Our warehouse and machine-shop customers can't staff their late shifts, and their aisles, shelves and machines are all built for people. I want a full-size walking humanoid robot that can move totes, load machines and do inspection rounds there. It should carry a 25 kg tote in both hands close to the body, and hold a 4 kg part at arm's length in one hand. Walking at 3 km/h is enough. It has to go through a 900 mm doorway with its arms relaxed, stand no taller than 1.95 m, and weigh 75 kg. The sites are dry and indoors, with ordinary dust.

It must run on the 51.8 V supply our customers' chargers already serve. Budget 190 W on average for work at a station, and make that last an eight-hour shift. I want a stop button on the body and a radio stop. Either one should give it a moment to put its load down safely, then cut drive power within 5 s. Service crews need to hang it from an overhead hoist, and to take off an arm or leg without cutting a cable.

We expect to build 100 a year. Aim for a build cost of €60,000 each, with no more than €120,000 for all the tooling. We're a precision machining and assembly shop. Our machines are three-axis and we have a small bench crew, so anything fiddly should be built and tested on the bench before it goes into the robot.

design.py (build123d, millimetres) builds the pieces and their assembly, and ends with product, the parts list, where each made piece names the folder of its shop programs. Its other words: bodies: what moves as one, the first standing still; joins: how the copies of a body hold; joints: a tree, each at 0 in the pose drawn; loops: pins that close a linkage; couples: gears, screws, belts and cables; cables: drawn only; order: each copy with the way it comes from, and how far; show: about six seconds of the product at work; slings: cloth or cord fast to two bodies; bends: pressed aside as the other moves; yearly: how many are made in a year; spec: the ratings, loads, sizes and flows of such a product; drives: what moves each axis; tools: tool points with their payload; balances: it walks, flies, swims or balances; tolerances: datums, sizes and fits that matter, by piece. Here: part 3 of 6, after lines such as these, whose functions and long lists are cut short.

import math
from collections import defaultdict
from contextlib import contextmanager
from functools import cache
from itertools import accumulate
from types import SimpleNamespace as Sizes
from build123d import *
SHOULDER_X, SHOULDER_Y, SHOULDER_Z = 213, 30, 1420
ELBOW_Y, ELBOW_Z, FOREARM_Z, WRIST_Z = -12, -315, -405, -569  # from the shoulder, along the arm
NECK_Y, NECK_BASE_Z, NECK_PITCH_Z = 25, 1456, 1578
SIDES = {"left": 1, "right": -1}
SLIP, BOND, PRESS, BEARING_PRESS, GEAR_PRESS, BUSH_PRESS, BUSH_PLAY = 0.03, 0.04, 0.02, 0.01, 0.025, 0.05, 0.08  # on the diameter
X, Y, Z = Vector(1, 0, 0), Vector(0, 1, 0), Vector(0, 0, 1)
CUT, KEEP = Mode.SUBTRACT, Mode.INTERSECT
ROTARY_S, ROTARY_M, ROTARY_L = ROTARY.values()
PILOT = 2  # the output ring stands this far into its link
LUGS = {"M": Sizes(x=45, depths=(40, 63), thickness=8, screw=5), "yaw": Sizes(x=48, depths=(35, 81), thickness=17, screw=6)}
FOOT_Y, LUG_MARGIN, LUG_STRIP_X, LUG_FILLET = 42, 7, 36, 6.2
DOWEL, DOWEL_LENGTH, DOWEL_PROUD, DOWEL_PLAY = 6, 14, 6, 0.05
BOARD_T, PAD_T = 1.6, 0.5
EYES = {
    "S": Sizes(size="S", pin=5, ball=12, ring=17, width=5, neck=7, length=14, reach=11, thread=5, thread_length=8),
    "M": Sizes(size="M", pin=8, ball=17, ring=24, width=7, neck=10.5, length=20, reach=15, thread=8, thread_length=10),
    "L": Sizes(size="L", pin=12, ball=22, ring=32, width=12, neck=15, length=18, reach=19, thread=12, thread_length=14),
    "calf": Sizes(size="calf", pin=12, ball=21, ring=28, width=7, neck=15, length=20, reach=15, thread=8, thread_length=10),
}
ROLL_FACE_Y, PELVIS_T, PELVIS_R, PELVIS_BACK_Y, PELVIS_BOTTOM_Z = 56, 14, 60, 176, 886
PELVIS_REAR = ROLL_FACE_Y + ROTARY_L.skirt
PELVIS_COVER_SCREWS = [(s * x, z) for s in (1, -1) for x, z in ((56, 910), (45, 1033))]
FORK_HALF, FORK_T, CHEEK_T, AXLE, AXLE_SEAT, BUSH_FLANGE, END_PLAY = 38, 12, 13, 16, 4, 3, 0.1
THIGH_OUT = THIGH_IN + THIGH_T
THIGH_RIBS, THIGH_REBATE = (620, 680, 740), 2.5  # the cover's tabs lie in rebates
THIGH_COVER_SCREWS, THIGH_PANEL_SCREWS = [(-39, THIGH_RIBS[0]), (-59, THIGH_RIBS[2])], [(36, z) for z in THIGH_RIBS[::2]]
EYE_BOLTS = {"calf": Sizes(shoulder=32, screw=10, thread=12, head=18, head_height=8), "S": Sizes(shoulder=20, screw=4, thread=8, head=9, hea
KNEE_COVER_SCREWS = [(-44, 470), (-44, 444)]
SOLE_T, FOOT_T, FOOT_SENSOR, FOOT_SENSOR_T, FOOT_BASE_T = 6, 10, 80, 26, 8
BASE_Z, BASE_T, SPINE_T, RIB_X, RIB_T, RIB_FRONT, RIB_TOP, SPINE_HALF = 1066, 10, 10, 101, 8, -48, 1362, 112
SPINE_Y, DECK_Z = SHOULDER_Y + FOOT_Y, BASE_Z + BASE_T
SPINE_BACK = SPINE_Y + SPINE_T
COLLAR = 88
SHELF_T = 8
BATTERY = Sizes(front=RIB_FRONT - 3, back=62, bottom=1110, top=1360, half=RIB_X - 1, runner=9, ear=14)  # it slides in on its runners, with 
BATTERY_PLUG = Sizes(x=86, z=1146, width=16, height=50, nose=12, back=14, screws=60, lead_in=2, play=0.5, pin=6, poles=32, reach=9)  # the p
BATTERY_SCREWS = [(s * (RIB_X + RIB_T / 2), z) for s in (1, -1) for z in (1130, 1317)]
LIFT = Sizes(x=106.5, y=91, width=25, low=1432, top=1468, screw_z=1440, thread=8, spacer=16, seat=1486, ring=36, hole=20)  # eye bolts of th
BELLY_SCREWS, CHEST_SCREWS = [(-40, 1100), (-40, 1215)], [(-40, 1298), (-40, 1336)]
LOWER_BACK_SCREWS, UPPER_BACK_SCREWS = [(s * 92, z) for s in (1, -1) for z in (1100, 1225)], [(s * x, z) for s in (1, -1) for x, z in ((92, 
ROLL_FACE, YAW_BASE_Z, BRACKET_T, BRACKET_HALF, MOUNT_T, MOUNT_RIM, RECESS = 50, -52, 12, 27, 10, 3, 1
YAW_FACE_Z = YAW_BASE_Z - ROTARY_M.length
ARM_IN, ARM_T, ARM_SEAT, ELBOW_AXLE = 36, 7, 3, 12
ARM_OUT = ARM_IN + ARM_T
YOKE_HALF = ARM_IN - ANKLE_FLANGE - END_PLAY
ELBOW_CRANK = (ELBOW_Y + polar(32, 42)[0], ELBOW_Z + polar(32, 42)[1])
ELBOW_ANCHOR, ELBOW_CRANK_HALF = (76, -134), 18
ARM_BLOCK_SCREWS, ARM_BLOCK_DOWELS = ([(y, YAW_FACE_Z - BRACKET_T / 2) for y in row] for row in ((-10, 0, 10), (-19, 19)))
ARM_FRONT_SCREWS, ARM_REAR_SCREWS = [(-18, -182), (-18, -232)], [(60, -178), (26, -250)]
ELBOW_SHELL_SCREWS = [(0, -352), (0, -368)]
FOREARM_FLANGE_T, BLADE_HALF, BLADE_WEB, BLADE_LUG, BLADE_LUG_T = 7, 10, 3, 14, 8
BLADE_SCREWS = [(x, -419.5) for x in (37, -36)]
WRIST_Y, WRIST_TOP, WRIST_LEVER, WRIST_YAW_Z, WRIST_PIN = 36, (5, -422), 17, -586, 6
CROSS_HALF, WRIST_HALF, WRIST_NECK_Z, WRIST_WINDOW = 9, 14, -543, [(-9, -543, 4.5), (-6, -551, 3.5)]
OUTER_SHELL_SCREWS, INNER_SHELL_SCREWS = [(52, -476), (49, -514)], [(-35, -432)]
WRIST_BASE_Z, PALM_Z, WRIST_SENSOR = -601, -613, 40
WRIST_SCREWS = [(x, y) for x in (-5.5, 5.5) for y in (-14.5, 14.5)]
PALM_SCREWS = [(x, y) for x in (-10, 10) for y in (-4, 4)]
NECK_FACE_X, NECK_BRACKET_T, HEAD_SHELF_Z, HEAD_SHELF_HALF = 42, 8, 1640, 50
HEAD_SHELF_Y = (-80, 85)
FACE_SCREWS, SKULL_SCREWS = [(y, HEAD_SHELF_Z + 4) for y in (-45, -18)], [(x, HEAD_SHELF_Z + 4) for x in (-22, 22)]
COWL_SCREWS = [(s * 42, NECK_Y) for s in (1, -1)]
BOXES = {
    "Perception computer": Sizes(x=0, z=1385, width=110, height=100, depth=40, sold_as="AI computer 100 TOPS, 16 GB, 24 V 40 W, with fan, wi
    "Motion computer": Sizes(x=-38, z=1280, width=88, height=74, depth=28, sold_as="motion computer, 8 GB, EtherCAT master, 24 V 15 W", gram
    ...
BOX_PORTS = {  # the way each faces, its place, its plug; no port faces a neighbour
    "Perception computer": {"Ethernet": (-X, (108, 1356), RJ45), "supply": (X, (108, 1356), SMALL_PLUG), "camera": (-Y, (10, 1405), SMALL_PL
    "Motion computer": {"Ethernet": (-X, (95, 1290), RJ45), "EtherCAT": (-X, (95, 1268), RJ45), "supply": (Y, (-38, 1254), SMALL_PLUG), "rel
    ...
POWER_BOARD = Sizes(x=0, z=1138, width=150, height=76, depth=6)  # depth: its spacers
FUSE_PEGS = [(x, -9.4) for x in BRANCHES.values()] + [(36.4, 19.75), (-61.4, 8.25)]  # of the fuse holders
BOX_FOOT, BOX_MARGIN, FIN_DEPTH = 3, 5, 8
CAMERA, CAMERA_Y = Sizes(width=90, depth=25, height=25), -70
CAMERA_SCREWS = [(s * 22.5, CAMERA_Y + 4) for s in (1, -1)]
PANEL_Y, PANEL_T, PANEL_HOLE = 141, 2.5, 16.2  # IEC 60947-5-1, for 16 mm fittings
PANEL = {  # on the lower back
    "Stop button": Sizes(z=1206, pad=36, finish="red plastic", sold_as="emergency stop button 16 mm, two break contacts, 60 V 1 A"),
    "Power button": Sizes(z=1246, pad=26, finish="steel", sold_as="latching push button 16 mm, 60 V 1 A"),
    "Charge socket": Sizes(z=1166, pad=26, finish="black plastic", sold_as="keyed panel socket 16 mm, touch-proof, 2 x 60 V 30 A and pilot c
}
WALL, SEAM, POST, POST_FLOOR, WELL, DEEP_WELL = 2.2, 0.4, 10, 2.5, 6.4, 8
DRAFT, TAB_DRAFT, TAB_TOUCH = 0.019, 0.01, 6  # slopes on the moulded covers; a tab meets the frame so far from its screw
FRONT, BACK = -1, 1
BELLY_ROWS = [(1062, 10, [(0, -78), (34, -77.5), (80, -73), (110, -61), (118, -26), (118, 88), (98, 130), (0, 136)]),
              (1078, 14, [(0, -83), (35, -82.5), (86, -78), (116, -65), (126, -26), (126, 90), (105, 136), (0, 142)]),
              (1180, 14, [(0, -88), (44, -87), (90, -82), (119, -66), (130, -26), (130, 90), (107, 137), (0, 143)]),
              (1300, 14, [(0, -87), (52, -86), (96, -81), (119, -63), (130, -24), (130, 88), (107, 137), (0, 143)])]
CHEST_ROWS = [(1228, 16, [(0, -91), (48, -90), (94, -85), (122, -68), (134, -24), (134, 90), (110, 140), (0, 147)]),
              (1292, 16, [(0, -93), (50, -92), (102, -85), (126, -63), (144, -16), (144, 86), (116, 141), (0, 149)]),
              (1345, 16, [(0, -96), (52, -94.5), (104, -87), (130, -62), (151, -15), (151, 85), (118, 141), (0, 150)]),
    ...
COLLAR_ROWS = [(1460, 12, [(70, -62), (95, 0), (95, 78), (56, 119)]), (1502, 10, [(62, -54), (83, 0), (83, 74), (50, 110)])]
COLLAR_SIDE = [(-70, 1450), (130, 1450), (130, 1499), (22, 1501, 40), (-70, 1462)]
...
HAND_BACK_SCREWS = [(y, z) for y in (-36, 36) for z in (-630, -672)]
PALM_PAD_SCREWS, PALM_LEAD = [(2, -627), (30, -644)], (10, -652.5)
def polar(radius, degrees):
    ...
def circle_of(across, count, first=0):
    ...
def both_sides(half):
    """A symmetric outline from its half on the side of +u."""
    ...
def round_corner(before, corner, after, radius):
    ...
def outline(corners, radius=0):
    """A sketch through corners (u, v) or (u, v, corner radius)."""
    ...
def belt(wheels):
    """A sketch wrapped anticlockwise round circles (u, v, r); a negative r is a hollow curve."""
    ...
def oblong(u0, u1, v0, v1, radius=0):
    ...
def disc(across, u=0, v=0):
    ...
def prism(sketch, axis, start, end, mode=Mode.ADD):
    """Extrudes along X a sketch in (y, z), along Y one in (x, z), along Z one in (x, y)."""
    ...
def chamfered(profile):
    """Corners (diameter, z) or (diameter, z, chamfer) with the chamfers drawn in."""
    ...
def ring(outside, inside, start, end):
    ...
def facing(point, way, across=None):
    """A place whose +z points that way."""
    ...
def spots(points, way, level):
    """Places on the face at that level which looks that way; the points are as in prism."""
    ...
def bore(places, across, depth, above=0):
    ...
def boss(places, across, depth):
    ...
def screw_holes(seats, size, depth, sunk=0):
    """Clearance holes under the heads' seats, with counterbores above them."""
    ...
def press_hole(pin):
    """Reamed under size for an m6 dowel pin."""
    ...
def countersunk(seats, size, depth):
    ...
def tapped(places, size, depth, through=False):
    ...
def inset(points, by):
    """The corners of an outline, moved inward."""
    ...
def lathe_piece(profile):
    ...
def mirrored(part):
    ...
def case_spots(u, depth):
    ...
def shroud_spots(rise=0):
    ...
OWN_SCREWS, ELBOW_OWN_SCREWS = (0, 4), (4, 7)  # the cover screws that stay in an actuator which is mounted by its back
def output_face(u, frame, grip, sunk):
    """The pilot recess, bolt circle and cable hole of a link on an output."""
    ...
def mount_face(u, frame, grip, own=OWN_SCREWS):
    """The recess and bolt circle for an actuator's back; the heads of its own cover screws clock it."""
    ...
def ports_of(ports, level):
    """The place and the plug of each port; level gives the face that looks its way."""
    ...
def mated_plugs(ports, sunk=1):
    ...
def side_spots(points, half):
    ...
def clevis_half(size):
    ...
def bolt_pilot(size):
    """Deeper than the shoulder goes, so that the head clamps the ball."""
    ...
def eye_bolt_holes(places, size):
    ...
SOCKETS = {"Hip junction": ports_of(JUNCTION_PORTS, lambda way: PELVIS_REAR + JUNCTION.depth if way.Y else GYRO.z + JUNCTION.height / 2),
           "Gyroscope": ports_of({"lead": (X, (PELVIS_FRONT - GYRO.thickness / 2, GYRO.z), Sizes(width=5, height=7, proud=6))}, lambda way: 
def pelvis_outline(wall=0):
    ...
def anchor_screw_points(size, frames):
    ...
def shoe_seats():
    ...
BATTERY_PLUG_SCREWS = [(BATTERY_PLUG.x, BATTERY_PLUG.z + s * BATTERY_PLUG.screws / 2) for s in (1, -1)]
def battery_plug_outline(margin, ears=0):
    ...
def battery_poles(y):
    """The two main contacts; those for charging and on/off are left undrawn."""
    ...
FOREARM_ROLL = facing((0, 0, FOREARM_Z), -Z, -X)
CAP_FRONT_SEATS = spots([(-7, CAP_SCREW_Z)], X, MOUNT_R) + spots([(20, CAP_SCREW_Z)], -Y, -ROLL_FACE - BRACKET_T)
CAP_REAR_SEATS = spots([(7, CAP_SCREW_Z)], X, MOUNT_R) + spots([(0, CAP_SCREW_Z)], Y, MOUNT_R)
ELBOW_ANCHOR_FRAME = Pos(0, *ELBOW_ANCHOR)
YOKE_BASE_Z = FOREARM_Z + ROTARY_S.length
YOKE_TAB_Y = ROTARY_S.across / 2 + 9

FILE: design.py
@cache
def make_arm_plate():
    pivots = {ELBOW_AXLE: (ELBOW_Y, ELBOW_Z), EYES["M"].pin: ELBOW_ANCHOR}
    with BuildPart() as plate:
        prism(belt([(ELBOW_Y, ELBOW_Z, 13), (*ELBOW_ANCHOR, 10), (66, -123, 7), (24, -145, 6), (8, YAW_FACE_Z + 10.5, -6), (-16, -156, 8.5)]), X, ARM_IN, ARM_OUT)  # the hollow clears the yaw bearing
        for pocket in ([(-7, -172), (38, -172), (34, -210), (-7, -210)], [(-7, -216), (31, -216), (6, -256), (-4, -292), (-17, -292), (-17, -242), (-7, -242)], [(26, -147), (46, -143), (62, -151), (54, -167), (26, -167)]):
            prism(outline(pocket, 4.5), X, ARM_IN + 1.5, ARM_OUT, CUT)
        for across, point_ in pivots.items():
            bore(spots([point_], -X, ARM_IN), across, ARM_SEAT)
        countersunk(spots([*pivots.values(), *ARM_BLOCK_SCREWS, *anchor_screw_points("M", [ELBOW_ANCHOR_FRAME])], X, ARM_OUT), 4, ARM_T)
        bore(spots(ARM_BLOCK_DOWELS, X, ARM_OUT), DOWEL + DOWEL_PLAY, ARM_T)
        tapped(spots(ARM_FRONT_SCREWS + ARM_REAR_SCREWS, X, ARM_OUT), 3, ARM_T, through=True)
    return plate.part


def make_elbow_yoke():
    deck, low, eye, r = YOKE_BASE_Z + MOUNT_T, YOKE_BASE_Z - RECESS, clevis_half("M"), ROTARY_S.across / 2 + MOUNT_RIM
    with BuildPart() as yoke:
        prism(outline(both_sides([(14, -r, 8), (YOKE_HALF, ELBOW_Y - 10.5, 0), (YOKE_HALF, 16, 8), (12, YOKE_TAB_Y, 3)])), Z, low, deck)
        prism(belt([(ELBOW_Y, ELBOW_Z + 0.5, 10.5), (ELBOW_Y - 10.5, deck - 4, 0), (ELBOW_Y + 18, deck - 4, 0), (ELBOW_Y + 18, deck, 0), (ELBOW_Y + 16, deck + 5.5, -5.5)]), X, -YOKE_HALF, YOKE_HALF)
        prism(belt([(*ELBOW_CRANK, 9), (ELBOW_Y, ELBOW_Z + 0.5, 10.5), (21, deck - 2, 0)]), X, -ELBOW_CRANK_HALF, ELBOW_CRANK_HALF)
        prism(oblong(-eye, eye, -40, 40), Z, deck, deck + 40, CUT)
        prism(oblong(-8, 8, r, YOKE_TAB_Y), Z, ELBOW_SHELL_SCREWS[-1][1] - 6, low)
        mount_face(ROTARY_S, FOREARM_ROLL, MOUNT_T, ELBOW_OWN_SCREWS)
        bore(spots([(ELBOW_Y, ELBOW_Z)], X, YOKE_HALF), ELBOW_AXLE + 4, 2 * YOKE_HALF)
        bore(spots([ELBOW_CRANK], X, YOKE_HALF), press_hole(EYES["M"].pin), 2 * YOKE_HALF)
        tapped(spots(ELBOW_SHELL_SCREWS, Y, YOKE_TAB_Y), 3, YOKE_TAB_Y - r, through=True)
    return yoke.part


BLADE_SEATS = spots(BLADE_SCREWS, -Y, -BLADE_HALF - BLADE_LUG_T)
WRIST_LUG = WRIST_Y - EYES["S"].length / 2


def wrist_eye_seats(x, z):
    return spots([(x, z)], Y, WRIST_LUG) + spots([(x, z)], -Y, -WRIST_LUG)


def make_forearm_flange():
    under, (x, z) = FOREARM_Z - FOREARM_FLANGE_T, WRIST_TOP
    with BuildPart() as flange:
        prism(outline(both_sides([(27, -45, 16), (49, -21, 16), (49, 21, 16), (27, 45, 16)])), Z, under, FOREARM_Z)
        for s in SIDES.values():
            prism(oblong(x - 7, x + 7, s * 17, s * WRIST_LUG, 2), Z, z - 6, under)
            for u, _ in BLADE_SCREWS:
                prism(oblong(u - 6, u + 6, s * (BLADE_HALF + SLIP), s * (BLADE_HALF + BLADE_LUG_T), 1), Z, under - BLADE_LUG, under)
        output_face(ROTARY_S, FOREARM_ROLL, FOREARM_FLANGE_T - PILOT, 0)
        screw_holes(BLADE_SEATS, 5, BLADE_LUG_T)
        tapped(spots(BLADE_SCREWS, Y, BLADE_HALF + BLADE_LUG_T), 5, BLADE_LUG_T, through=True)
        bore(wrist_eye_seats(x, z), EYES["S"].pin, bolt_pilot("S"))
        tapped(wrist_eye_seats(x, z), EYE_BOLTS["S"].screw, WRIST_LUG - 17, through=True)
    return flange.part


def make_forearm_frame():
    root = FOREARM_Z - FOREARM_FLANGE_T
    outer = [(-45, root), (-32, -478, 200), (-17, -545, 60), (-8, WRIST_Z - 2), (8, WRIST_Z + 3), (1, -549, 4.5), (50, -536, 14), (62, -488, 60), (45, root)]
    notch = [(29, root), (29, -440, 6.5), (-26, -440, 6.5), (-28, root)]
    window = [(29, -425), (29, -444, 10), (41, -460, 10), (41, -528, 6.5), (-8, -536, 6.5), (-23, -462, 30), (-27, -425)]
    with BuildPart() as frame:
        prism(outline(outer + notch), Y, -BLADE_HALF, BLADE_HALF)
        for s in SIDES.values():
            prism(outline(window), Y, s * BLADE_WEB / 2, s * BLADE_HALF, CUT)
        prism(outline(outer + notch) & oblong(-30, 12, WRIST_Z - 10, WRIST_NECK_Z), Y, -WRIST_HALF, WRIST_HALF)
        prism(disc(18, 0, WRIST_Z), Y, -WRIST_HALF, WRIST_HALF)
        prism(oblong(-CROSS_HALF, CROSS_HALF, WRIST_Z - 20, WRIST_Z + 11, 3.5), X, -30, 30, CUT)
        prism(belt(WRIST_WINDOW), Y, -WRIST_HALF, WRIST_HALF, CUT)
        tapped(spots(OUTER_SHELL_SCREWS + INNER_SHELL_SCREWS, Y, BLADE_HALF), 3, 2 * BLADE_HALF, through=True)
        bore(spots([(0, WRIST_Z)], Y, WRIST_HALF), press_hole(WRIST_PIN), 2 * WRIST_HALF)
        screw_holes(spots(BLADE_SCREWS, Y, BLADE_HALF), 5, 2 * BLADE_HALF)
    return frame.part

def make_wrist_cross():
    """The forearm's roll torque crosses both bores: 31 and 46 MPa at their edges when rated, 110 and 165 at its peak."""
    wide, low = CROSS_HALF - END_PLAY, WRIST_YAW_Z - 6
    with BuildPart() as cross:
        prism(belt([(0, WRIST_Z, 7.4), (-7.4, low, 0), (7.4, low, 0)]), Y, -wide, wide)
        prism(outline(both_sides([(wide, WRIST_Z + 10), (wide, WRIST_Z - 8), (6, low + 6), (5, low, 4)])), X, -10, 10, KEEP)
        bore(spots([(0, WRIST_Z)], Y, CROSS_HALF) + spots([(0, WRIST_YAW_Z)], X, CROSS_HALF), WRIST_PIN + DOWEL_PLAY, 2 * CROSS_HALF)
    return cross.part


def make_wrist_fork():
    """Both screws push on the ends of one deep cross arm, which grows out of the deck without a step."""
    deck, near, far = WRIST_BASE_Z + 7, WRIST_LEVER - 5, WRIST_LEVER + 5
    with BuildPart() as fork:
        prism(outline([(near - 4, WRIST_BASE_Z), (far, WRIST_BASE_Z), (far, WRIST_Z), (near, WRIST_Z), (near, deck, 3.2), (near - 4, deck)]) + disc(far - near, WRIST_LEVER, WRIST_Z), Y, -WRIST_LUG, WRIST_LUG)
        prism(outline(both_sides([(20, WRIST_BASE_Z), (WRIST_LUG, WRIST_Z - 8), (WRIST_LUG, WRIST_Z + 8)])), X, 0, far, KEEP)
        prism(outline([(-16, -20, 8), (near, -20), (near, 20), (-16, 20, 8)]), Z, WRIST_BASE_Z, deck)
        prism(oblong(-13.5, -7.5, deck, WRIST_YAW_Z + 6), Y, -6, 6)
        prism(outline([(7.5, deck), (WRIST_LEVER, deck), (WRIST_LEVER, WRIST_Z), (near, WRIST_Z), (near, WRIST_YAW_Z + 6, 3.2), (7.5, WRIST_YAW_Z + 6)]), Y, -6, 6)
        screw_holes(spots(WRIST_SCREWS, Z, deck), 4, 7)
        bore(spots([(0, WRIST_YAW_Z)], -X, -13.5), press_hole(WRIST_PIN), 40)
        eye_bolt_holes(wrist_eye_seats(WRIST_LEVER, WRIST_Z), "S")
    return fork.part


# ---------------------------------------------------------------- Electrics


def box_screws(box):
    return [(box.x + s * (box.width / 2 - BOX_MARGIN), box.z + t * (box.height / 2 - BOX_MARGIN)) for s in (1, -1) for t in (1, -1)]


def box_face(b):
    return lambda way: b.x + way.X * (b.width / 2 - 2 * BOX_MARGIN) if way.X else SPINE_BACK + b.depth * (way.Y > 0)


SOCKETS.update({name: ports_of(ports, box_face(BOXES[name])) for name, ports in BOX_PORTS.items()})


def make_box(name):
    """Drawn with its plugs."""
    b = BOXES[name]
    left, right, low, high = b.x - b.width / 2, b.x + b.width / 2, b.z - b.height / 2, b.z + b.height / 2
    with BuildPart() as box:
        prism(oblong(left, right, low, high, 3), Y, SPINE_BACK, SPINE_BACK + BOX_FOOT)
        prism(oblong(left + 2 * BOX_MARGIN, right - 2 * BOX_MARGIN, low, high, 2), Y, SPINE_BACK, SPINE_BACK + b.depth)
        if b.width < 50:  # a narrow box fills its foot between the screws
            prism(oblong(left, right, low + 10, high - 10, 2), Y, SPINE_BACK, SPINE_BACK + b.depth)
        if "computer" in name:
            for x in range(int(left) + 14, int(right) - 14, 8):
                prism(oblong(x, x + 5, low, high), Y, SPINE_BACK + b.depth - FIN_DEPTH, SPINE_BACK + b.depth, CUT)
        mated_plugs(SOCKETS.get(name, {}), FIN_DEPTH + 1)
        screw_holes(spots(box_screws(b), Y, SPINE_BACK + BOX_FOOT), 3, BOX_FOOT)
    return box.part


def make_power_board():
    b = POWER_BOARD
    with BuildPart() as board:
        prism(oblong(-b.width / 2, b.width / 2, -b.height / 2, b.height / 2, 3), Z, 0, BOARD_T)
        bore(spots([(x - b.x, z - b.z) for x, z in box_screws(b)], Z, BOARD_T), 3.2, BOARD_T)
        bore(spots(FUSE_PEGS, Z, BOARD_T), 2.4, BOARD_T)
    return board.part


def make_spacer(outside, inside, length):
    return lathe_piece(ring(outside, inside, 0, length))


def make_battery():
    b = BATTERY
    with BuildPart() as battery:
        prism(oblong(b.front, b.back, b.bottom, b.top, 6), X, -b.half, b.half)
        for s in SIDES.values():
            prism(outline([(RIB_FRONT + 8, DECK_Z), (b.back - 8, DECK_Z, 5), (b.back - 8, b.bottom), (RIB_FRONT + 8, b.bottom)]), X, s * (b.half - b.runner), s * b.half)
            prism(outline([(s * (b.half + 1), b.back - 7), (s * (b.half + 1), b.back + 1), (s * (b.half - 3), b.back + 1)]), Z, DECK_Z, b.top, CUT)
        for x, z in BATTERY_SCREWS:
            prism(oblong(x - 15, x + 15, z - b.ear / 2, z + b.ear / 2) & oblong(-RIB_X - RIB_T - 2, RIB_X + RIB_T + 2, b.bottom, b.top), Y, b.front, RIB_FRONT)
        prism(oblong(-55, 55, b.front - 22, b.front + 8, 7) - oblong(-49, 49, b.front - 17, b.front + 20, 3), Z, 1230, 1246)  # the handle
        bore(spots(BATTERY_SCREWS, -Y, b.front), 5, 3)
        prism(battery_plug_outline(BATTERY_PLUG.play), Y, b.back - BATTERY_PLUG.nose - 1, b.back, CUT)  # its socket
        bore(battery_poles(b.back - BATTERY_PLUG.nose), BATTERY_PLUG.pin, BATTERY_PLUG.reach + 1)
    return battery.part


def make_battery_connector():
    """Its insert floats, and the lead-in takes up the runners' play."""
    c = BATTERY_PLUG
    with BuildPart() as connector:
        prism(battery_plug_outline(0), Y, BATTERY.back - c.nose, SPINE_BACK + c.back)
        chamfer(connector.faces().sort_by(Axis.Y)[0].edges(), c.lead_in)
        prism(battery_plug_outline(1, 9), Y, SPINE_BACK, SPINE_BACK + BOX_FOOT)
        screw_holes(spots(BATTERY_PLUG_SCREWS, Y, SPINE_BACK + BOX_FOOT), 3, BOX_FOOT)
        bore(battery_poles(SPINE_BACK + c.back), c.pin, SPINE_BACK + c.back - BATTERY.back + c.nose)
    return connector.part


def make_battery_contact():
    c = BATTERY_PLUG
    tip = BATTERY.back - c.nose - c.reach - SPINE_BACK - c.back
    return lathe_piece(chamfered([(0, 0), (c.pin, 0), (c.pin, tip, 1), (0, tip)]))


def make_connector(c):
    """It lies on z = 0, and its cables leave along x."""
    with BuildPart() as connector:
        prism(oblong(-c.length / 4, c.length / 4, -c.width / 2, c.width / 2, 1), Z, 0, c.height)
        prism(oblong(0.5 - c.width / 2, c.width / 2 - 0.5, 0.7, c.height - 0.7, 1.5), X, -c.length / 2, c.length / 2)
    return connector.part


def make_depth_camera():
    low = HEAD_SHELF_Z + SHELF_T
    with BuildPart() as camera:
        prism(oblong(-CAMERA.width / 2, CAMERA.width / 2, low, low + CAMERA.height, 11), Y, CAMERA_Y - CAMERA.depth / 2, CAMERA_Y + CAMERA.depth / 2)
        bore(spots([(x, low + CAMERA.height / 2) for x in (-32, -8, 18, 32)], -Y, CAMERA_Y - CAMERA.depth / 2), 9, 1)
        bore(spots(CAMERA_SCREWS, -Z, low), 3, 5)
    return camera.part


def microphone_spots(y):
    return spots([(x, MICROPHONES.z) for x in MICROPHONES.x], -Y, y)


def make_microphone_bar():
    m = MICROPHONES
    with BuildPart() as bar:
        prism(oblong(-m.half, m.half, m.y, m.y + m.depth, 1), Z, m.z - m.height / 2, m.z + m.height / 2)
        bore(microphone_spots(m.y), 3, 1)
    return bar.part


def speaker_outline(margin, x=0, z=0):
    u, v = SPEAKER.width / 2 + margin, SPEAKER.height / 2 + margin
    return oblong(x - u, x + u, z - v, z + v, 5 + margin)


def make_speaker():
    """It faces -y; its rim is y = 0."""
    with BuildPart() as speaker:
        prism(speaker_outline(0), Y, 0, SPEAKER.depth)
        prism(speaker_outline(-2.5), Y, 0, 1.5, CUT)
    return speaker.part


def make_stop_button():
    """The panel's face is z = 0."""
    return lathe_piece([(0, -24), (15.8, -24), (15.8, 0), (21, 0), (21, 3), (14, 3), (14, 8), (30, 8), (30, 13), (22, 17), (0, 18)])


def make_power_button():
    return lathe_piece([(0, -20), (15.8, -20), (15.8, 0), (19, 0), (18, 1.8), (13, 1.8), (13, 1.3), (0, 1.3)])


def make_charge_socket():
    return lathe_piece([(0, -14), (15.8, -14), (15.8, 0), (20, 0), (20, 2), (13, 2), (13, -8), (0, -8)])


def make_panel_nut():
    return lathe_piece(ring(20, 15.8, -4, 0))


def make_sleeve(outside, inside, length):
    return lathe_piece(ring(outside, inside, -length / 2, length / 2))


# ---------------------------------------------------------------- Covers: the skin, and the shells that are cut from it

BELLY_SEATS, CHEST_SEATS = (side_spots(points, RIB_X + RIB_T) for points in (BELLY_SCREWS, CHEST_SCREWS))
LOWER_BACK_SEATS, UPPER_BACK_SEATS = (spots(points, Y, SPINE_BACK) for points in (LOWER_BACK_SCREWS, UPPER_BACK_SCREWS))
ARM_FRONT_SEATS, ARM_REAR_SEATS = (side_spots(points, ARM_OUT) for points in (ARM_FRONT_SCREWS, ARM_REAR_SCREWS))
THIGH_SEATS, PANEL_SEATS = side_spots(THIGH_COVER_SCREWS, THIGH_OUT - THIGH_REBATE), spots(THIGH_PANEL_SCREWS, X, THIGH_OUT)
PELVIS_SEATS = spots(PELVIS_COVER_SCREWS, Y, PELVIS_REAR)
LIFT_SEATS = spots([(s * LIFT.x, LIFT.y) for s in SIDES.values()], Z, LIFT.top)


def section(level, radius, corners, axis):
    points = [Vector(u, v, level + sum(rise)) if axis is Z else Vector(u, level + sum(rise), v) for u, v, *rise in corners]
    bends = [round_corner(points[k - 1], p, points[(k + 1) % len(points)], radius) for k, p in enumerate(points)]
    return Wire([e for bend, following in zip(bends, bends[1:] + bends[:1]) for e in (Edge.make_three_point_arc(*bend), Edge.make_line(bend[-1], following[0]))])


def faceted(rows, wall=0, ends=(-1, -1), axis=Z, seam=0, way=0):
    """A body lofted through rows. With wall, the room inside it, whose ends lie so far within the body's. With way, it has draft from the seam to that side."""
    sections = []
    for k, (level, radius, half) in enumerate(rows):
        before, after = rows[max(k - 1, 0)], rows[min(k + 1, len(rows) - 1)]
        lean = sum(math.hypot(*b) - math.hypot(*a) for a, b in zip(before[2], after[2])) / len(half) / (after[0] - before[0])
        shift = ends[0] if k == 0 else -ends[1] if k == len(rows) - 1 else wall * math.tan(math.atan(lean) / 2)
        corners, end = inset(both_sides(half), wall), (k == 0) - (k == len(rows) - 1)
        drafts = [DRAFT * way * (v - seam) for _, v in corners]
        corners = [(u * (1 - draft / max(corners)[0]), v, end * draft) for (u, v), draft in zip(corners, drafts)]
        sections.append(section(level + shift * bool(wall), max(radius - wall, 1), corners, axis))
    return Solid.make_loft(sections, ruled=True)


def flowing(rows, wall=0, fullness=(2.5, 2.5), closed=False):
    """A smooth body through rows (z, front, back, half width); fullness 2 is an ellipse, before and behind its widest line."""
    sections = []
    for k, (z, front, back, half) in enumerate(rows):
        before, after = rows[max(k - 1, 0)], rows[min(k + 1, len(rows) - 1)]
        lean = math.atan2(before[3] - after[3], after[0] - before[0])
        z -= wall * math.sin(lean) if k else wall / 2
        z += wall / 2 * (k == len(rows) - 1 and not closed)
        inward, points = wall * math.cos(lean), []
        for turn in range(0, 360, 15):
            s, c = polar(1, turn + 90)
            power = 2 / fullness[c > 0]
            points.append(Vector((half - inward) * math.copysign(abs(s) ** power, s), (front + back) / 2 + ((back - front) / 2 - inward) * math.copysign(abs(c) ** power, c), z))
        sections.append(Wire([Edge.make_spline(points, periodic=True, parameters=list(range(25)))]))
    return Solid.make_loft(sections)


def pillar(across, length, draft):
    return Solid.make_cone(across / 2, across / 2 + draft * length, length) if draft else Solid.make_cylinder(across / 2, length)


def wells(seats, draft=0, across=WELL, reach=120):
    return [seat * Pos(0, 0, POST_FLOOR) * pillar(across, reach, draft) for seat in seats]


def posts(seats, within, reach=80, draft=0, well=WELL):
    """Pillars from a cover down to the frame, each with a sunk seat for an M3 button screw."""
    for seat in seats:
        add((seat * pillar(POST + well - WELL, reach, draft)) & within)
    screw_holes([p * Pos(0, 0, POST_FLOOR) for p in seats], 3, POST_FLOOR + 1)
    add(wells(seats, draft, well, reach), mode=CUT)


def tabs(seats, within, pull, thickness=POST_FLOOR + 0.2):
    """Tongues that run from a moulded cover along the frame's sides; their screws are reached through holes in the wall."""
    for seat in seats:
        plane, ends = Plane(seat.position, x_dir=Plane(seat).z_dir, z_dir=pull), []
        for along in (-POST / 2, 70):
            grown = TAB_DRAFT * (along + POST / 2)
            ends.append((plane.offset(along) * oblong(TAB_DRAFT * (TAB_TOUCH - along), thickness + grown, -POST / 2 - grown, POST / 2 + grown)).wire())
        add(Solid.make_loft(ends, ruled=True) & within)
    screw_holes([p * Pos(0, 0, POST_FLOOR) for p in seats], 3, POST_FLOOR + 1)
    add(wells(seats), mode=CUT)


def past_seam(seam, way):
    """All that lies on the other cover's side of a seam."""
    prism(oblong(-400, 400, seam + way * SEAM / 2, seam - way * 400), Z, -900, 1900)


def behind(y, mode):
    prism(oblong(-400, 400, y, 400), Z, -900, 1900, mode)


def vents(middle, z, count, start, end):
    """A row of slanting slots."""
    for k in range(count):
        x = middle + 7.5 * (k - (count - 1) / 2)
        prism(outline([(x - 3, z - 3.5), (x, z - 3.5), (x + 3, z + 3.5), (x, z + 3.5)]), Y, start, end, CUT)


def sink(sketch, start, end, floor):
    """A shallow field or groove in a skin, seen from the front; floor is the body that stays."""
    with BuildPart() as field:
        prism(sketch, Y, start, end)
        add(floor, mode=CUT)
    add(field.part, mode=CUT)


def chest_edge(rise, closed_at):
    """From the side: what lies between the chest's lower edge and a level."""
    return outline([*[(y, z + rise, *r) for y, z, *r in CHEST_EDGE], (CHEST_EDGE[-1][0], closed_at), (CHEST_EDGE[0][0], closed_at)])


def belly_body(way, wall=0):
    return faceted(BELLY_ROWS, wall, (wall, -1), seam=SHOULDER_Y, way=way)


def belly_offcut(way):
    with BuildPart() as offcut:
        past_seam(SHOULDER_Y, way)
        prism(chest_edge(5, 1400), X, -200, 200)
        prism(belt([(0, 0, COLLAR / 2 + 3), (0, SHOULDER_Y, COLLAR / 2 + 4)]), Z, 1000, 1070)
    return offcut.part


def make_belly_cover():
    with BuildPart() as cover:
        add(belly_body(FRONT))
        add(belly_body(FRONT, WALL), mode=CUT)
        add(belly_offcut(FRONT), mode=CUT)
        tabs(BELLY_SEATS, belly_body(FRONT, 1), -Y)
    return cover.part


def panel_frame(name):
    return facing((0, PANEL_Y, PANEL[name].z), Y)


def make_lower_back_cover():
    with BuildPart() as cover:
        add(belly_body(BACK))
        add(belly_body(BACK, WALL), mode=CUT)
        add(belly_offcut(BACK), mode=CUT)
        posts(LOWER_BACK_SEATS, belly_body(BACK, 1), draft=DRAFT)
        for name, fitting in PANEL.items():
            boss([panel_frame(name)], fitting.pad, PANEL_T)
            bore([panel_frame(name)], fitting.pad - 3, 0, 10)
            bore([panel_frame(name)], PANEL_HOLE, 4)
        for z in (1090, 1102):  # the air inlet
            prism(oblong(-45, 45, z, z + 4, 1.5), Y, 130, 160, CUT)
    return cover.part


def chest_body(way, wall=0):
    end = SHOULDER_BOSS_X - wall
    with BuildPart() as collar:
        add(faceted(COLLAR_ROWS, wall, seam=SHOULDER_Y, way=way))
        prism(outline(inset(COLLAR_SIDE, wall)), X, -100, 100, KEEP)
    with BuildPart() as shoulders:
        prism(disc(SHOULDER_BOSS - 2 * wall, SHOULDER_Y, SHOULDER_Z), X, -200, 200)
        prism(outline(both_sides([(end - DRAFT * way * y, SHOULDER_Y + y) for y in (-60, 60)])), Z, 1300, 1500, KEEP)
    with BuildPart() as body:
        add(faceted(CHEST_ROWS, wall, (-1, wall), seam=SHOULDER_Y, way=way))
        add(collar.part)
        add(shoulders.part)
    return body.part


def eye_slot(s, gap=0):
    """From an eye bolt to the seam: the upper back cover slides off while the robot hangs."""
    r = LIFT.spacer / 2 + 2 - gap
    return belt([(s * LIFT.x, LIFT.y, r), (s * LIFT.x, SHOULDER_Y - 20, r + 2)])


def chest_offcut(way):
    with BuildPart() as offcut:
        past_seam(SHOULDER_Y, way)
        prism(outline(both_sides(NECK_OPENING)), Z, 1440, 1540)
        prism(disc(ROTARY_M.gear + 4, SHOULDER_Y, SHOULDER_Z), X, -200, 200)
        for s in SIDES.values() if way == BACK else ():
            prism(eye_slot(s), Z, LIFT.top, 1540)
    return offcut.part


def chest_shell(way):
    add(chest_body(way))
    add(chest_body(way, WALL), mode=CUT)
    add(chest_offcut(way), mode=CUT)
    prism(chest_edge(0, 1000), X, -200, 200, CUT)


def make_chest_cover():
    z = CHEST_SLOT_Z
    slot = [(20, z - 2.5), (50, z - 1), (54, z + 2), (74, z + 4), (91, z + 9), (91, z + 10.5), (73, z + 7), (52, z + 5.5), (48, z + 2.5), (20, z + 1)]
    with BuildPart() as cover:
        chest_shell(FRONT)
        tabs(CHEST_SEATS, faceted(CHEST_ROWS, 1, seam=SHOULDER_Y, way=FRONT), -Y)
        prism(outline(both_sides(slot)), Y, -110, -70, CUT)
    return cover.part


def make_upper_back_cover():
    with BuildPart() as cover:
        chest_shell(BACK)
        posts(UPPER_BACK_SEATS, faceted(CHEST_ROWS, 1, seam=SHOULDER_Y, way=BACK), draft=DRAFT)
        for z in range(1353, 1410, 10):  # the computer's air outlet
            prism(oblong(-45, 45, z, z + 4, 1.5), Y, 130, 160, CUT)
    return cover.part


@cache
def make_eye_slot_cover():
    """A strip of the back's skin that fills the slot, and stays on the eye bolt's spacer."""
    with BuildPart() as cover:
        add(chest_body(BACK))
        add(chest_body(BACK, WALL), mode=CUT)
        prism(disc(LIFT.spacer + 3, LIFT.x, LIFT.y), Z, LIFT.seat - 12, LIFT.seat)
        prism(oblong(LIFT.x - 1, LIFT.x + 1, SHOULDER_Y, LIFT.y), Z, LIFT.seat - 9, LIFT.seat)
        add(chest_body(BACK), mode=KEEP)
        prism(eye_slot(1, SEAM), Z, LIFT.top, LIFT.seat + 1, KEEP)
        behind(SHOULDER_Y + SEAM / 2, KEEP)
        bore(LIFT_SEATS[:1], LIFT.spacer + 0.3, 0, 30)
    return cover.part


def make_neck_cowl():
    deck = NECK_BASE_Z + RECESS
    with BuildPart() as cowl:
        add(flowing(COWL_ROWS, fullness=COWL_FULLNESS))
        add(flowing(COWL_ROWS, WALL, COWL_FULLNESS), mode=CUT)
        prism(outline([(0, 1547), (90, 1531), (90, 1560), (0, 1560)]), X, -80, 80, CUT)
        for s in SIDES.values():
            sink(outline([(s * x, z) for x, z in COWL_SEAM] + [(s * (x + 0.8), z) for x, z in COWL_SEAM[::-1]]), -60, NECK_Y, flowing(COWL_ROWS, 0.6, COWL_FULLNESS))
            prism(outline([(s * 36, deck), (s * 49, deck), (s * 56, deck + 6), (s * 74, deck + 6), (s * 74, deck + 10), (s * 52, deck + 10), (s * 47, deck + POST_FLOOR), (s * 36, deck + POST_FLOOR)]), Y, NECK_Y - 7, NECK_Y + 7)
        screw_holes(spots(COWL_SCREWS, Z, deck + POST_FLOOR), 3, POST_FLOOR)
    return cowl.part


@cache
def head_body(depth):
    return flowing(HEAD_ROWS, depth, HEAD_FULLNESS, closed=True)


@cache
def head_layer(outer, inner):
    with BuildPart() as layer:
        add(head_body(outer))
        add(head_body(inner), mode=CUT)
        prism(outline([*HEAD_UNDERSIDE, (140, 1500), (-130, 1500)]), X, -120, 120, CUT)
    return layer.part


def skull_side(gap):
    return outline(inset([*SKULL_EDGE, (160, 1770), (160, 1500)], gap))


def jaw_front(gap):
    return outline(inset(both_sides([(100, 1500), *JAW_LINE[::-1]]), gap))


def temple_room(gap):
    with BuildPart() as room:
        prism(outline(inset(TEMPLE_SIDE, gap)), X, 0, 120)
        prism(outline(inset(TEMPLE_FRONT, gap)), Y, -140, 80, KEEP)
    return room.part


def sound_seats():
    """Inside the crown: a pad for the microphone bar, and a short closed duct for each speaker."""
    m = MICROPHONES
    with BuildPart() as seats:
        prism(oblong(-m.half - 1, m.half + 1, m.z - m.height / 2 - 1, m.z + m.height / 2 + 1, 2), Y, -130, m.y)
        for s in SIDES.values():
            prism(speaker_outline(0.5, s * SPEAKER.x, SPEAKER.z) - speaker_outline(-2, s * SPEAKER.x, SPEAKER.z), Y, -130, SPEAKER.y)
        add(head_body(HEAD_SKIN + 1), mode=KEEP)
    return seats.part


def make_crown():
    """The black front shell of the head, on which visor, temples and jaw are bonded."""
    with BuildPart() as crown:
        add(head_layer(HEAD_SKIN, HEAD_SKIN + WALL))
        prism(skull_side(-SEAM), X, -120, 120, CUT)
        posts(side_spots(FACE_SCREWS, HEAD_SHELF_HALF), head_body(HEAD_SKIN + 1))
        prism(oblong(-46, 46, 1644, 1676, 12), Y, -130, -60, CUT)
        add(sound_seats())
        bore(spots(SOUND_HOLES, -Y, SPEAKER.y), SOUND_HOLE + 0.5, 0, 50)
        bore(microphone_spots(MICROPHONES.y), MICROPHONE_PORT + 0.5, 0, 30)
    return crown.part


def make_skull_cover():
    with BuildPart() as cover:
        add(head_layer(0, WALL + 0.8))
        prism(skull_side(0), X, -120, 120, KEEP)
        posts(spots(SKULL_SCREWS, Y, HEAD_SHELF_Y[1]), head_body(1))
    return cover.part


@cache
def make_temple():
    with BuildPart() as temple:
        add(head_layer(0, HEAD_SKIN - 0.15))
        add(temple_room(SEAM), mode=KEEP)
        bore(spots(FACE_SCREWS, X, HEAD_SHELF_HALF), KEY_HOLE, 0, 60)
    return temple.part


def make_jaw_cover():
    with BuildPart() as jaw:
        add(head_layer(0, HEAD_SKIN - 0.15))
        prism(jaw_front(0), Y, -130, 30, KEEP)
        prism(outline([*JAW_TOP, (20, 1700), (-130, 1700)]), X, -120, 120, CUT)
        prism(skull_side(-SEAM), X, -120, 120, CUT)
    return jaw.part


def make_visor():
    with BuildPart() as visor:
        add(head_layer(0.4, HEAD_SKIN - 0.15))
        prism(outline(both_sides([(105, 1520), (105, 1652), *[(*p, 30) for p in BROW[:0:-1]][1:]])), Y, -130, VISOR_END_Y, KEEP)
        prism(jaw_front(-SEAM), Y, -130, 30, CUT)
        add([temple_room(0), mirrored(temple_room(0))], mode=CUT)
        bore(spots(SOUND_HOLES, -Y, SPEAKER.y), SOUND_HOLE, 0, 50)
        bore(microphone_spots(MICROPHONES.y), MICROPHONE_PORT, 0, 30)
        sink(oblong(*CAMERA_PANE, 11) - oblong(CAMERA_PANE[0] + 1, CAMERA_PANE[1] - 1, CAMERA_PANE[2] + 1, CAMERA_PANE[3] - 1, 10), -130, -70, head_body(0.9))
        sink(outline([*CHIN_SEAM, *[(x, z + 1) for x, z in CHIN_SEAM[::-1]]]), -130, -60, head_body(0.9))
    return visor.part


@cache
def cap_shell():
    rows = lambda wall: [section(y, 3, inset([c[:2] for c in CAP_OUTLINE], wall + edge), Y) for y, edge in ((wall - CAP_HALF, 7), (7 + wall / 2 - CAP_HALF, 0), (CAP_HALF - 7 - wall / 2, 0), (CAP_HALF - wall, 7))]
    with BuildPart() as shell:
        add(Solid.make_loft(rows(0), ruled=True))
        prism(outline(both_sides(BAND), 16), Z, ARM_SEAM_Z + 0.6, -70)
        add(Solid.make_loft(rows(WALL), ruled=True), mode=CUT)
        prism(outline(inset(both_sides(BAND), WALL), 14), Z, ARM_SEAM_Z - 1, -69, CUT)
        prism(outline([(0, 0), (80, 86), (-90, 86), (-90, -62), (-40, -62)]), Y, 3.5 - CAP_HALF, CAP_HALF - 3.5, CUT)
        prism(oblong(-CAP_NOTCH.half, CAP_NOTCH.half, CAP_NOTCH.z, 90, 16), X, 0, 90, CUT)
        for s in SIDES.values():
            rim = [Plane.XZ.offset(s * y) * disc(d) for y, d in ((CAP_HALF - 3, CAP_DISC), (CAP_HALF, CAP_DISC), (CAP_HALF + 3.5, CAP_DISC - 12))]
            loft(rim, ruled=True)
    return shell.part


def cap_body():
    with BuildPart() as body:
        prism(outline(inset([c[:2] for c in CAP_OUTLINE], 1)), Y, 1 - CAP_HALF, CAP_HALF - 1)
    return body.part


@cache
def make_shoulder_cap_front():
    with BuildPart() as cap:
        add(cap_shell())
        behind(-SEAM / 2, CUT)
        posts(CAP_FRONT_SEATS, cap_body())
        vents(0, -98, 7, -60, -45)
    return cap.part


def make_ringed_shoulder_cap():
    with BuildPart() as cap:
        add(mirrored(make_shoulder_cap_front()))
        prism(disc(CAP_RING + 3.3) - disc(CAP_RING - 3.3), Y, -CAP_HALF - 4, -CAP_HALF - 1.5, CUT)
    return cap.part


def make_trim_ring():
    return lathe_piece(ring(CAP_RING + 3, CAP_RING - 3, 0, 2))


@cache
def make_shoulder_cap_rear():
    with BuildPart() as cap:
        add(cap_shell())
        behind(SEAM / 2, KEEP)
        posts(CAP_REAR_SEATS, cap_body())
    return cap.part


def elbow_edge(end, rise):
    """The edge of a shell at the elbow, from the side: a wedge in front of the axle, a slanting seam behind it."""
    return [(-90, end + 1), (-40, end, 6), (ELBOW_Y + 5, ELBOW_Z + rise, 0), (60, ELBOW_Z - 42 + rise)]


def arm_body(way, wall=0):
    return faceted(ARM_ROWS, wall, (-1, wall), seam=ARM_SEAM_Y, way=way)


def under_arm_cover():
    return outline([*elbow_edge(ELBOW_GAP[0], 1.5), (150, -400), (-90, -400)])


def arm_offcut(way):
    low = ARM_SEAM_Z - 1.2
    with BuildPart() as offcut:
        prism(oblong(-90, 90, -90, 40) + disc(128), Z, low, -60)
        prism(outline([(ARM_SEAM_Y, low), (ARM_SEAM_Y + way * 100, low + 100 * TAB_DRAFT), (ARM_SEAM_Y + way * 100, -60), (ARM_SEAM_Y, -60)]), X, -90, 90, KEEP)
        past_seam(ARM_SEAM_Y, way)
        if way == BACK:
            prism(under_arm_cover(), X, -90, 90)
    return offcut.part


def make_arm_cover(way, seats):
    with BuildPart() as cover:
        add(arm_body(way))
        add(arm_body(way, WALL), mode=CUT)
        add(arm_offcut(way), mode=CUT)
        if way == FRONT:
            prism(under_arm_cover(), X, -90, 90, CUT)
        tabs(seats, arm_body(way, 1), Y * way)
    return cover.part


def make_elbow_shell():
    with BuildPart() as shell:
        add(faceted(ELBOW_ROWS))
        add(faceted(ELBOW_ROWS, WALL), mode=CUT)
        prism(outline([*elbow_edge(ELBOW_GAP[1], -1.5), (60, -280), (-90, -280)]), X, -70, 70, CUT)
        posts(spots(ELBOW_SHELL_SCREWS, Y, YOKE_TAB_Y), faceted(ELBOW_ROWS, 1))
    return shell.part

def gaiter_section(proud):
    half = [(GAITER.front, 0), (GAITER.front + GAITER.bevel, GAITER.bevel), (GAITER.front + GAITER.bevel, 70)]
    return outline(inset(both_sides(half), -proud), GAITER.radius + proud)


def make_elbow_gaiter():
    """The cloth over the opening in front of the elbow; it stands on its lower edge."""
    with BuildPart() as gaiter:
        prism(gaiter_section(GAITER.thickness) - gaiter_section(0), Z, -1, GAITER.height + 1)
        prism(outline([(-5, 0), (10, 0, 14), (48, GAITER.height / 2, 30), (10, GAITER.height, 14), (-5, GAITER.height)]), X, -60, 60, KEEP)
    return gaiter.part


def sideways(rows, wall=0):
    """A faceted body that is symmetric about y = 0; its half outlines run (y, x)."""
    return faceted(rows, wall).rotate(Axis.Z, -90)


def shell_seats(points):
    return spots(points, Y, BLADE_HALF) + spots(points, -Y, -BLADE_HALF)


def make_forearm_shell(s, screws_at):
    """One cheek of the forearm, beside the windows in which the wrist's actuators stand."""
    with BuildPart() as shell:
        add(sideways(FOREARM_ROWS))
        add(sideways(FOREARM_ROWS, 2), mode=CUT)
        prism(outline(FOREARM_WINDOW), Y, -60, 60, CUT)
        prism(oblong(0, s * 90, -60, 60), Z, -560, -400, KEEP)
        posts(shell_seats(screws_at), sideways(FOREARM_ROWS, 1))
    return shell.part


def thigh_body(wall=0, way=0):
    return faceted(THIGH_ROWS, wall, seam=THIGH_SEAM_Y, way=way)


def thigh_offcut():
    """Behind the seam, and behind the cover's two tips."""
    with BuildPart() as offcut:
        for tip, z0, z1 in ((THIGH_SIDE[3][0], 400, 600), (THIGH_SIDE[8][0], 800, 980)):
            prism(oblong(tip, 50, z0, z1) - outline(THIGH_SIDE), X, -90, 90)
        past_seam(THIGH_SEAM_Y, FRONT)
    return offcut.part


def make_thigh_cover(port=False):
    with BuildPart() as cover:
        add(thigh_body(0, FRONT))
        add(thigh_body(WALL, FRONT), mode=CUT)
        prism(outline(THIGH_SIDE), X, -70, 70, KEEP)
        behind(THIGH_SEAM_Y - SEAM / 2, CUT)
        tabs(THIGH_SEATS, thigh_body(1, FRONT), -Y)
        vents(0, 812, 7, -100, -60)
        sink(outline(both_sides(THIGH_FIELD), 3), -130, -70, thigh_body(FIELD_DEPTH, FRONT))
        if port:
            prism(oblong(-28, -12, THIGH_PORT_Z - 3, THIGH_PORT_Z + 3, 1), Y, -120, -90, CUT)
    return cover.part


@cache
def make_thigh_panel():
    with BuildPart() as panel:
        add(thigh_body())
        add(thigh_body(WALL), mode=CUT)
        prism(outline(THIGH_SIDE), X, 0, 70, KEEP)
        behind(THIGH_SEAM_Y + SEAM / 2, KEEP)
        posts(PANEL_SEATS, thigh_body(1), draft=DRAFT)
    return panel.part


def make_knee_cover():
    with BuildPart() as cover:
        add(faceted(KNEE_ROWS))
        add(faceted(KNEE_ROWS, WALL), mode=CUT)
        prism(outline(KNEE_SIDE), X, -70, 70, KEEP)
        posts(side_spots(KNEE_COVER_SCREWS, FORK_HALF), faceted(KNEE_ROWS, 0.5))
    return cover.part


def shoe_body(wall=0):
    return faceted([(y, r, [(half[0][0], -20), *half]) for y, r, half in SHOE_ROWS], wall, (wall, wall), Y, SOLE_T, 1)


def shoe_offcut():
    with BuildPart() as offcut:
        prism(oblong(-100, 100, -200, 200), Z, -40, SOLE_T + SEAM)
    return offcut.part


def make_shoe():
    with BuildPart() as shoe:
        add(shoe_body())
        add(shoe_body(WALL), mode=CUT)
        prism(outline([(-36, 110), (-34, 84, 4), (-12, 70, 15), (28, 70, 15), (74, 86, 6), (76, 110)]), X, -70, 70, CUT)
        tabs(shoe_seats(), shoe_body(1), Z, POST)
        add(shoe_offcut(), mode=CUT)
    return shoe.part


SHROUD_SCREWS = (5, 6)


def make_yaw_shroud():
    """The faceted guard over a yaw actuator, with the duct that leads its cables in at the end."""
    u, f, face = ROTARY_M, SHROUD_FOOT, FOOT_Y - LUGS["yaw"].thickness
    near, far, wall = f.margin - f.depths[0], -f.margin - f.depths[1], u.across / 2 + 0.6
    with BuildPart() as shroud:
        add(faceted(SHROUD_ROWS))
        add(faceted(SHROUD_ROWS, 1.8, (1.8, -1)), mode=CUT)
        posts([case_spots(u, u.length)[k] for k in SHROUD_SCREWS], faceted(SHROUD_ROWS, 0.8))
        prism(oblong(SHROUD_EDGE_Y, 40, -130, 0) - oblong(SHROUD_EDGE_Y, face - 1, far, near), X, -60, 60, CUT)
        for s in SIDES.values():
            prism(outline([(s * wall, face - POST_FLOOR), (s * wall, face - 1), (s * (wall + 2), face), (s * (f.x + f.margin), face), (s * (f.x + f.margin), face - POST_FLOOR)]), Z, far, near)
        screw_holes(shroud_spots(POST_FLOOR), 3, POST_FLOOR)
    return shroud.part


def pelvis_body(wall=0):
    with BuildPart() as body:
        extrude(Plane.XZ.offset(1 - PELVIS_REAR) * pelvis_outline(wall), amount=PELVIS_BACK_Y - wall - PELVIS_REAR + 1, dir=Y, taper=math.degrees(DRAFT))
        fillet(body.faces().sort_by(Axis.Y)[-1].edges(), 6 - wall)
    return body.part


def pelvis_offcut():
    with BuildPart() as offcut:
        past_seam(PELVIS_REAR, BACK)
    return offcut.part


def make_pelvis_cover():
    with BuildPart() as cover:
        add(pelvis_body())
        add(pelvis_body(2), mode=CUT)
        add(pelvis_offcut(), mode=CUT)
        posts(PELVIS_SEATS, pelvis_body(1), 120, DRAFT, DEEP_WELL)
    return cover.part


# ---------------------------------------------------------------- Hands

MOTOR_X = KNUCKLE_X - FINGER_DRIVE.centres
SWING_MOTOR = facing((THUMB_SWING[0] + THUMB_DRIVE.centres, THUMB_SWING[1], THUMB_WHEEL_Z), -Y)
THUMB_FRAME = Pos(THUMB_ROOT[0], THUMB_SWING[1], THUMB_ROOT[1]) * Rot(0, THUMB_SPREAD, 0) * Rot(0, 0, 180)
FINGER_MOTORS = [facing((MOTOR_X, y, KNUCKLE_Z), -Z) for y in FINGER_Y]


def tendon_clamps():
    return spots([(y + TENDON_CLAMP[0], KNUCKLE_Z + TENDON_CLAMP[1]) for y in FINGER_Y], X, PALM_BACK)


def hand_board_screws():
    return [(s * (HAND_BOARD.width / 2 - 3), HAND_BOARD.z + s * (HAND_BOARD.height / 2 - 3)) for s in (1, -1)]


def palm_rib():
    """It carries the fingers' load from the bar to the wrist's wall, seats the swing motor, and steps aside between the first two finger motors."""
    r, top, bar, (high, low) = PALM_RIB, PALM_Z - PALM_WALL, BAR_Z + BAR_T, PALM_RIB.step
    near, between, foot = THUMB_SWING[1] + THUMB_DRIVE.nose, -FINGER_PITCH - r.thickness / 2, r.fillet + 1
    far, beside = near + r.seat, between + r.thickness
    front = [(near - foot, top + 1), (near - foot, top), (near, top, r.fillet), (near, high - 1, 10), (between, low - 1, 10), (between, bar, r.fillet), (between - foot, bar), (between - foot, bar - 1)]
    rear = [(far + foot, top + 1), (far + foot, top), (far, top, r.fillet), (far, high, 1.5), (near + r.thickness, high, r.fillet), (beside, low, 10), (beside, bar, r.fillet), (beside + foot, bar), (beside + foot, bar - 1)]
    return outline(front + rear[::-1])


@cache
def make_palm_frame():
    inner, bar, (swing_x, swing_y) = PALM_BACK - PALM_T, BAR_Z, THUMB_SWING
    plan = [(38, PALM_Z, 2), (PALM_HALF - 2, -640, 20), (PALM_HALF - 3, bar)]
    knuckle = belt([(KNUCKLE_X, KNUCKLE_Z, 6), (PALM_BACK + 6, bar + 2, -6), (PALM_BACK, bar + 4, 0), (0, bar + 4, 0), (0, bar, 0), (2, bar - 5.5, -5.5)])
    with BuildPart() as frame:
        prism(outline(both_sides(plan)), X, inner, PALM_BACK)
        prism(oblong(-38, 21, PALM_Z - PALM_WALL, PALM_Z, 2), X, -15, PALM_BACK)
        prism(oblong(-PALM_HALF, PALM_HALF, bar, bar + BAR_T), X, BAR_X, PALM_BACK)
        prism(oblong(swing_y - 6, swing_y + 6, PALM_LUG_Z - 5, PALM_LUG_Z, 2), X, swing_x - 5, PALM_BACK)
        prism(palm_rib(), X, PALM_RIB.x, PALM_BACK)
        for k in range(5):
            y, half = FINGER_PITCH * (k - 2), (FINGER_PITCH - FINGER_WIDTH) / 2
            prism(knuckle, Y, y - half + 0.15 * (k > 0), y + half - 0.15 * (k < 4))
        bore(spots([(MOTOR_X, y) for y in FINGER_Y], -Z, bar), FINGER_DRIVE.gearhead + BOND, BAR_T + PALM_RIB.fillet)
        bore([SWING_MOTOR * Pos(0, 0, -THUMB_DRIVE.nose)], MOTOR + BOND, PALM_RIB.seat)
        prism(oblong(-14, 24, LEAD_SLOT_Z - 2.5, LEAD_SLOT_Z + 2.5, 2.4), X, inner, PALM_BACK, CUT)
        bore(spots([PALM_RIB.lead], X, PALM_BACK), 3, PALM_T)
        bore(spots([(KNUCKLE_X, KNUCKLE_Z)], Y, PALM_HALF), FINGER_PIN + BOND, 2 * PALM_HALF)
        bore(spots([THUMB_SWING], Z, PALM_Z), FINGER_PIN + BOND, SWING_GRIP)
        tapped(spots(PALM_SCREWS, Z, PALM_Z), 3, PALM_WALL, through=True)
        tapped(spots(HAND_BACK_SCREWS + PALM_PAD_SCREWS, X, PALM_BACK), 3, PALM_T, through=True)
        tapped(spots(hand_board_screws(), X, PALM_BACK), 2, PALM_T, through=True)
        tapped(tendon_clamps(), 2, 4.7)
    return frame.part


@cache
def make_hand_back():
    with BuildPart() as cover:
        add(sideways(HAND_BACK_ROWS))
        add(sideways(HAND_BACK_ROWS, 1.6), mode=CUT)
        prism(outline([(-20, -700), (PALM_BACK + 0.3, -700), (PALM_BACK + 0.3, PALM_Z), (23, PALM_Z + 6), (23, -590), (-20, -590)]), Y, -60, 60, CUT)
        posts(spots(HAND_BACK_SCREWS, X, PALM_BACK), sideways(HAND_BACK_ROWS, 0.8))
    return cover.part


@cache
def make_palm_cover():
    inner = PALM_BACK - PALM_T
    with BuildPart() as cover:
        add(sideways(PALM_PAD_ROWS))
        add(sideways(PALM_PAD_ROWS, 1.6), mode=CUT)
        prism(oblong(inner - 0.3, 40, -60, 60), Z, -700, -600, CUT)
        prism(oblong(-60, -12, PALM_LUG_Z - 10, -600, 4), X, -30, 4, CUT)
        prism(oblong(-60, 60, -700, BAR_Z + BAR_T + 0.5), X, BAR_X - 0.4, 30, CUT)
        bore(spots([PALM_LEAD], -X, PALM_X), TENDON_WAY, 3)
        posts(spots(PALM_PAD_SCREWS, -X, inner), sideways(PALM_PAD_ROWS, 0.8))
    return cover.part


def digit(rows):
    """A finger's body through rows (z, half thickness, half width)."""
    return Solid.make_loft([section(z, min(a, b) * 0.7, both_sides([(a, -b), (a, b)]), Z) for z, a, b in rows])


def tendon_way(drive, length):
    return drive.mouth, (-6.5, 7 - length)


def wheel_pins(drive):
    return circle_of(2 * WHEEL_PIN_R, drive.pins, -90)


def middle_joint(drive, length, cord_seat):
    """The tongue on which the next phalanx turns, the return cord's groove and seat, and the tendon's bore."""
    for s in SIDES.values():
        prism(disc(17.5, 0, -length), Y, s * 4, s * 12, CUT)
        prism(oblong(-14, 14, -length - 14, -length), Y, s * 4, s * 12, CUT)
        prism(oblong(-16, 0, -length, 9 - length), Y, s * 4, s * 12, CUT)
    prism(disc(drive.drum, 0, -length), Y, -4, 4)
    bore(spots([(0, -length)], Y, 5), FINGER_BORE, 10)
    prism(oblong(CORD_X - CORD_WAY / 2, 12, -length, 9 - length), Y, -CORD_WAY / 2, CORD_WAY / 2, CUT)
    prism(oblong(-3, 12, -length - 9, -length) - disc(2 * CORD_X - CORD_WAY, 0, -length), Y, -CORD_WAY / 2, CORD_WAY / 2, CUT)
    bore(spots([(CORD_X, 0)], -Z, -length), CORD_WAY - 0.2, cord_seat)
    start, end = (Vector(x, 0, z) for x, z in tendon_way(drive, length))
    bore([facing(start, (start - end).normalized())], TENDON_WAY, (start - end).length + 4, 6)


def make_proximal_phalanx():
    half, slot = FINGER_WIDTH / 2, FINGER_DRIVE.half + END_PLAY
    with BuildPart() as phalanx:
        add(digit([(-PROXIMAL, 6.8, half - 0.4), (-26, 9.5, half), (0, 7.8, half - 0.1)]))
        prism(disc(16), Y, -half, half)
        prism(outline([(-12, 10), (12, 10), (12, -8.5), (5.5, -10), (3, -21), (-12, -21)]), Y, -slot, slot, CUT)
        middle_joint(FINGER_DRIVE, PROXIMAL, CORD_ANCHOR)
        bore(spots([(0, 0)], Y, half), FINGER_BORE, 2 * half)
        bore(spots(wheel_pins(FINGER_DRIVE), Y, half), WHEEL_PIN + BOND, 2 * half)
    return phalanx.part
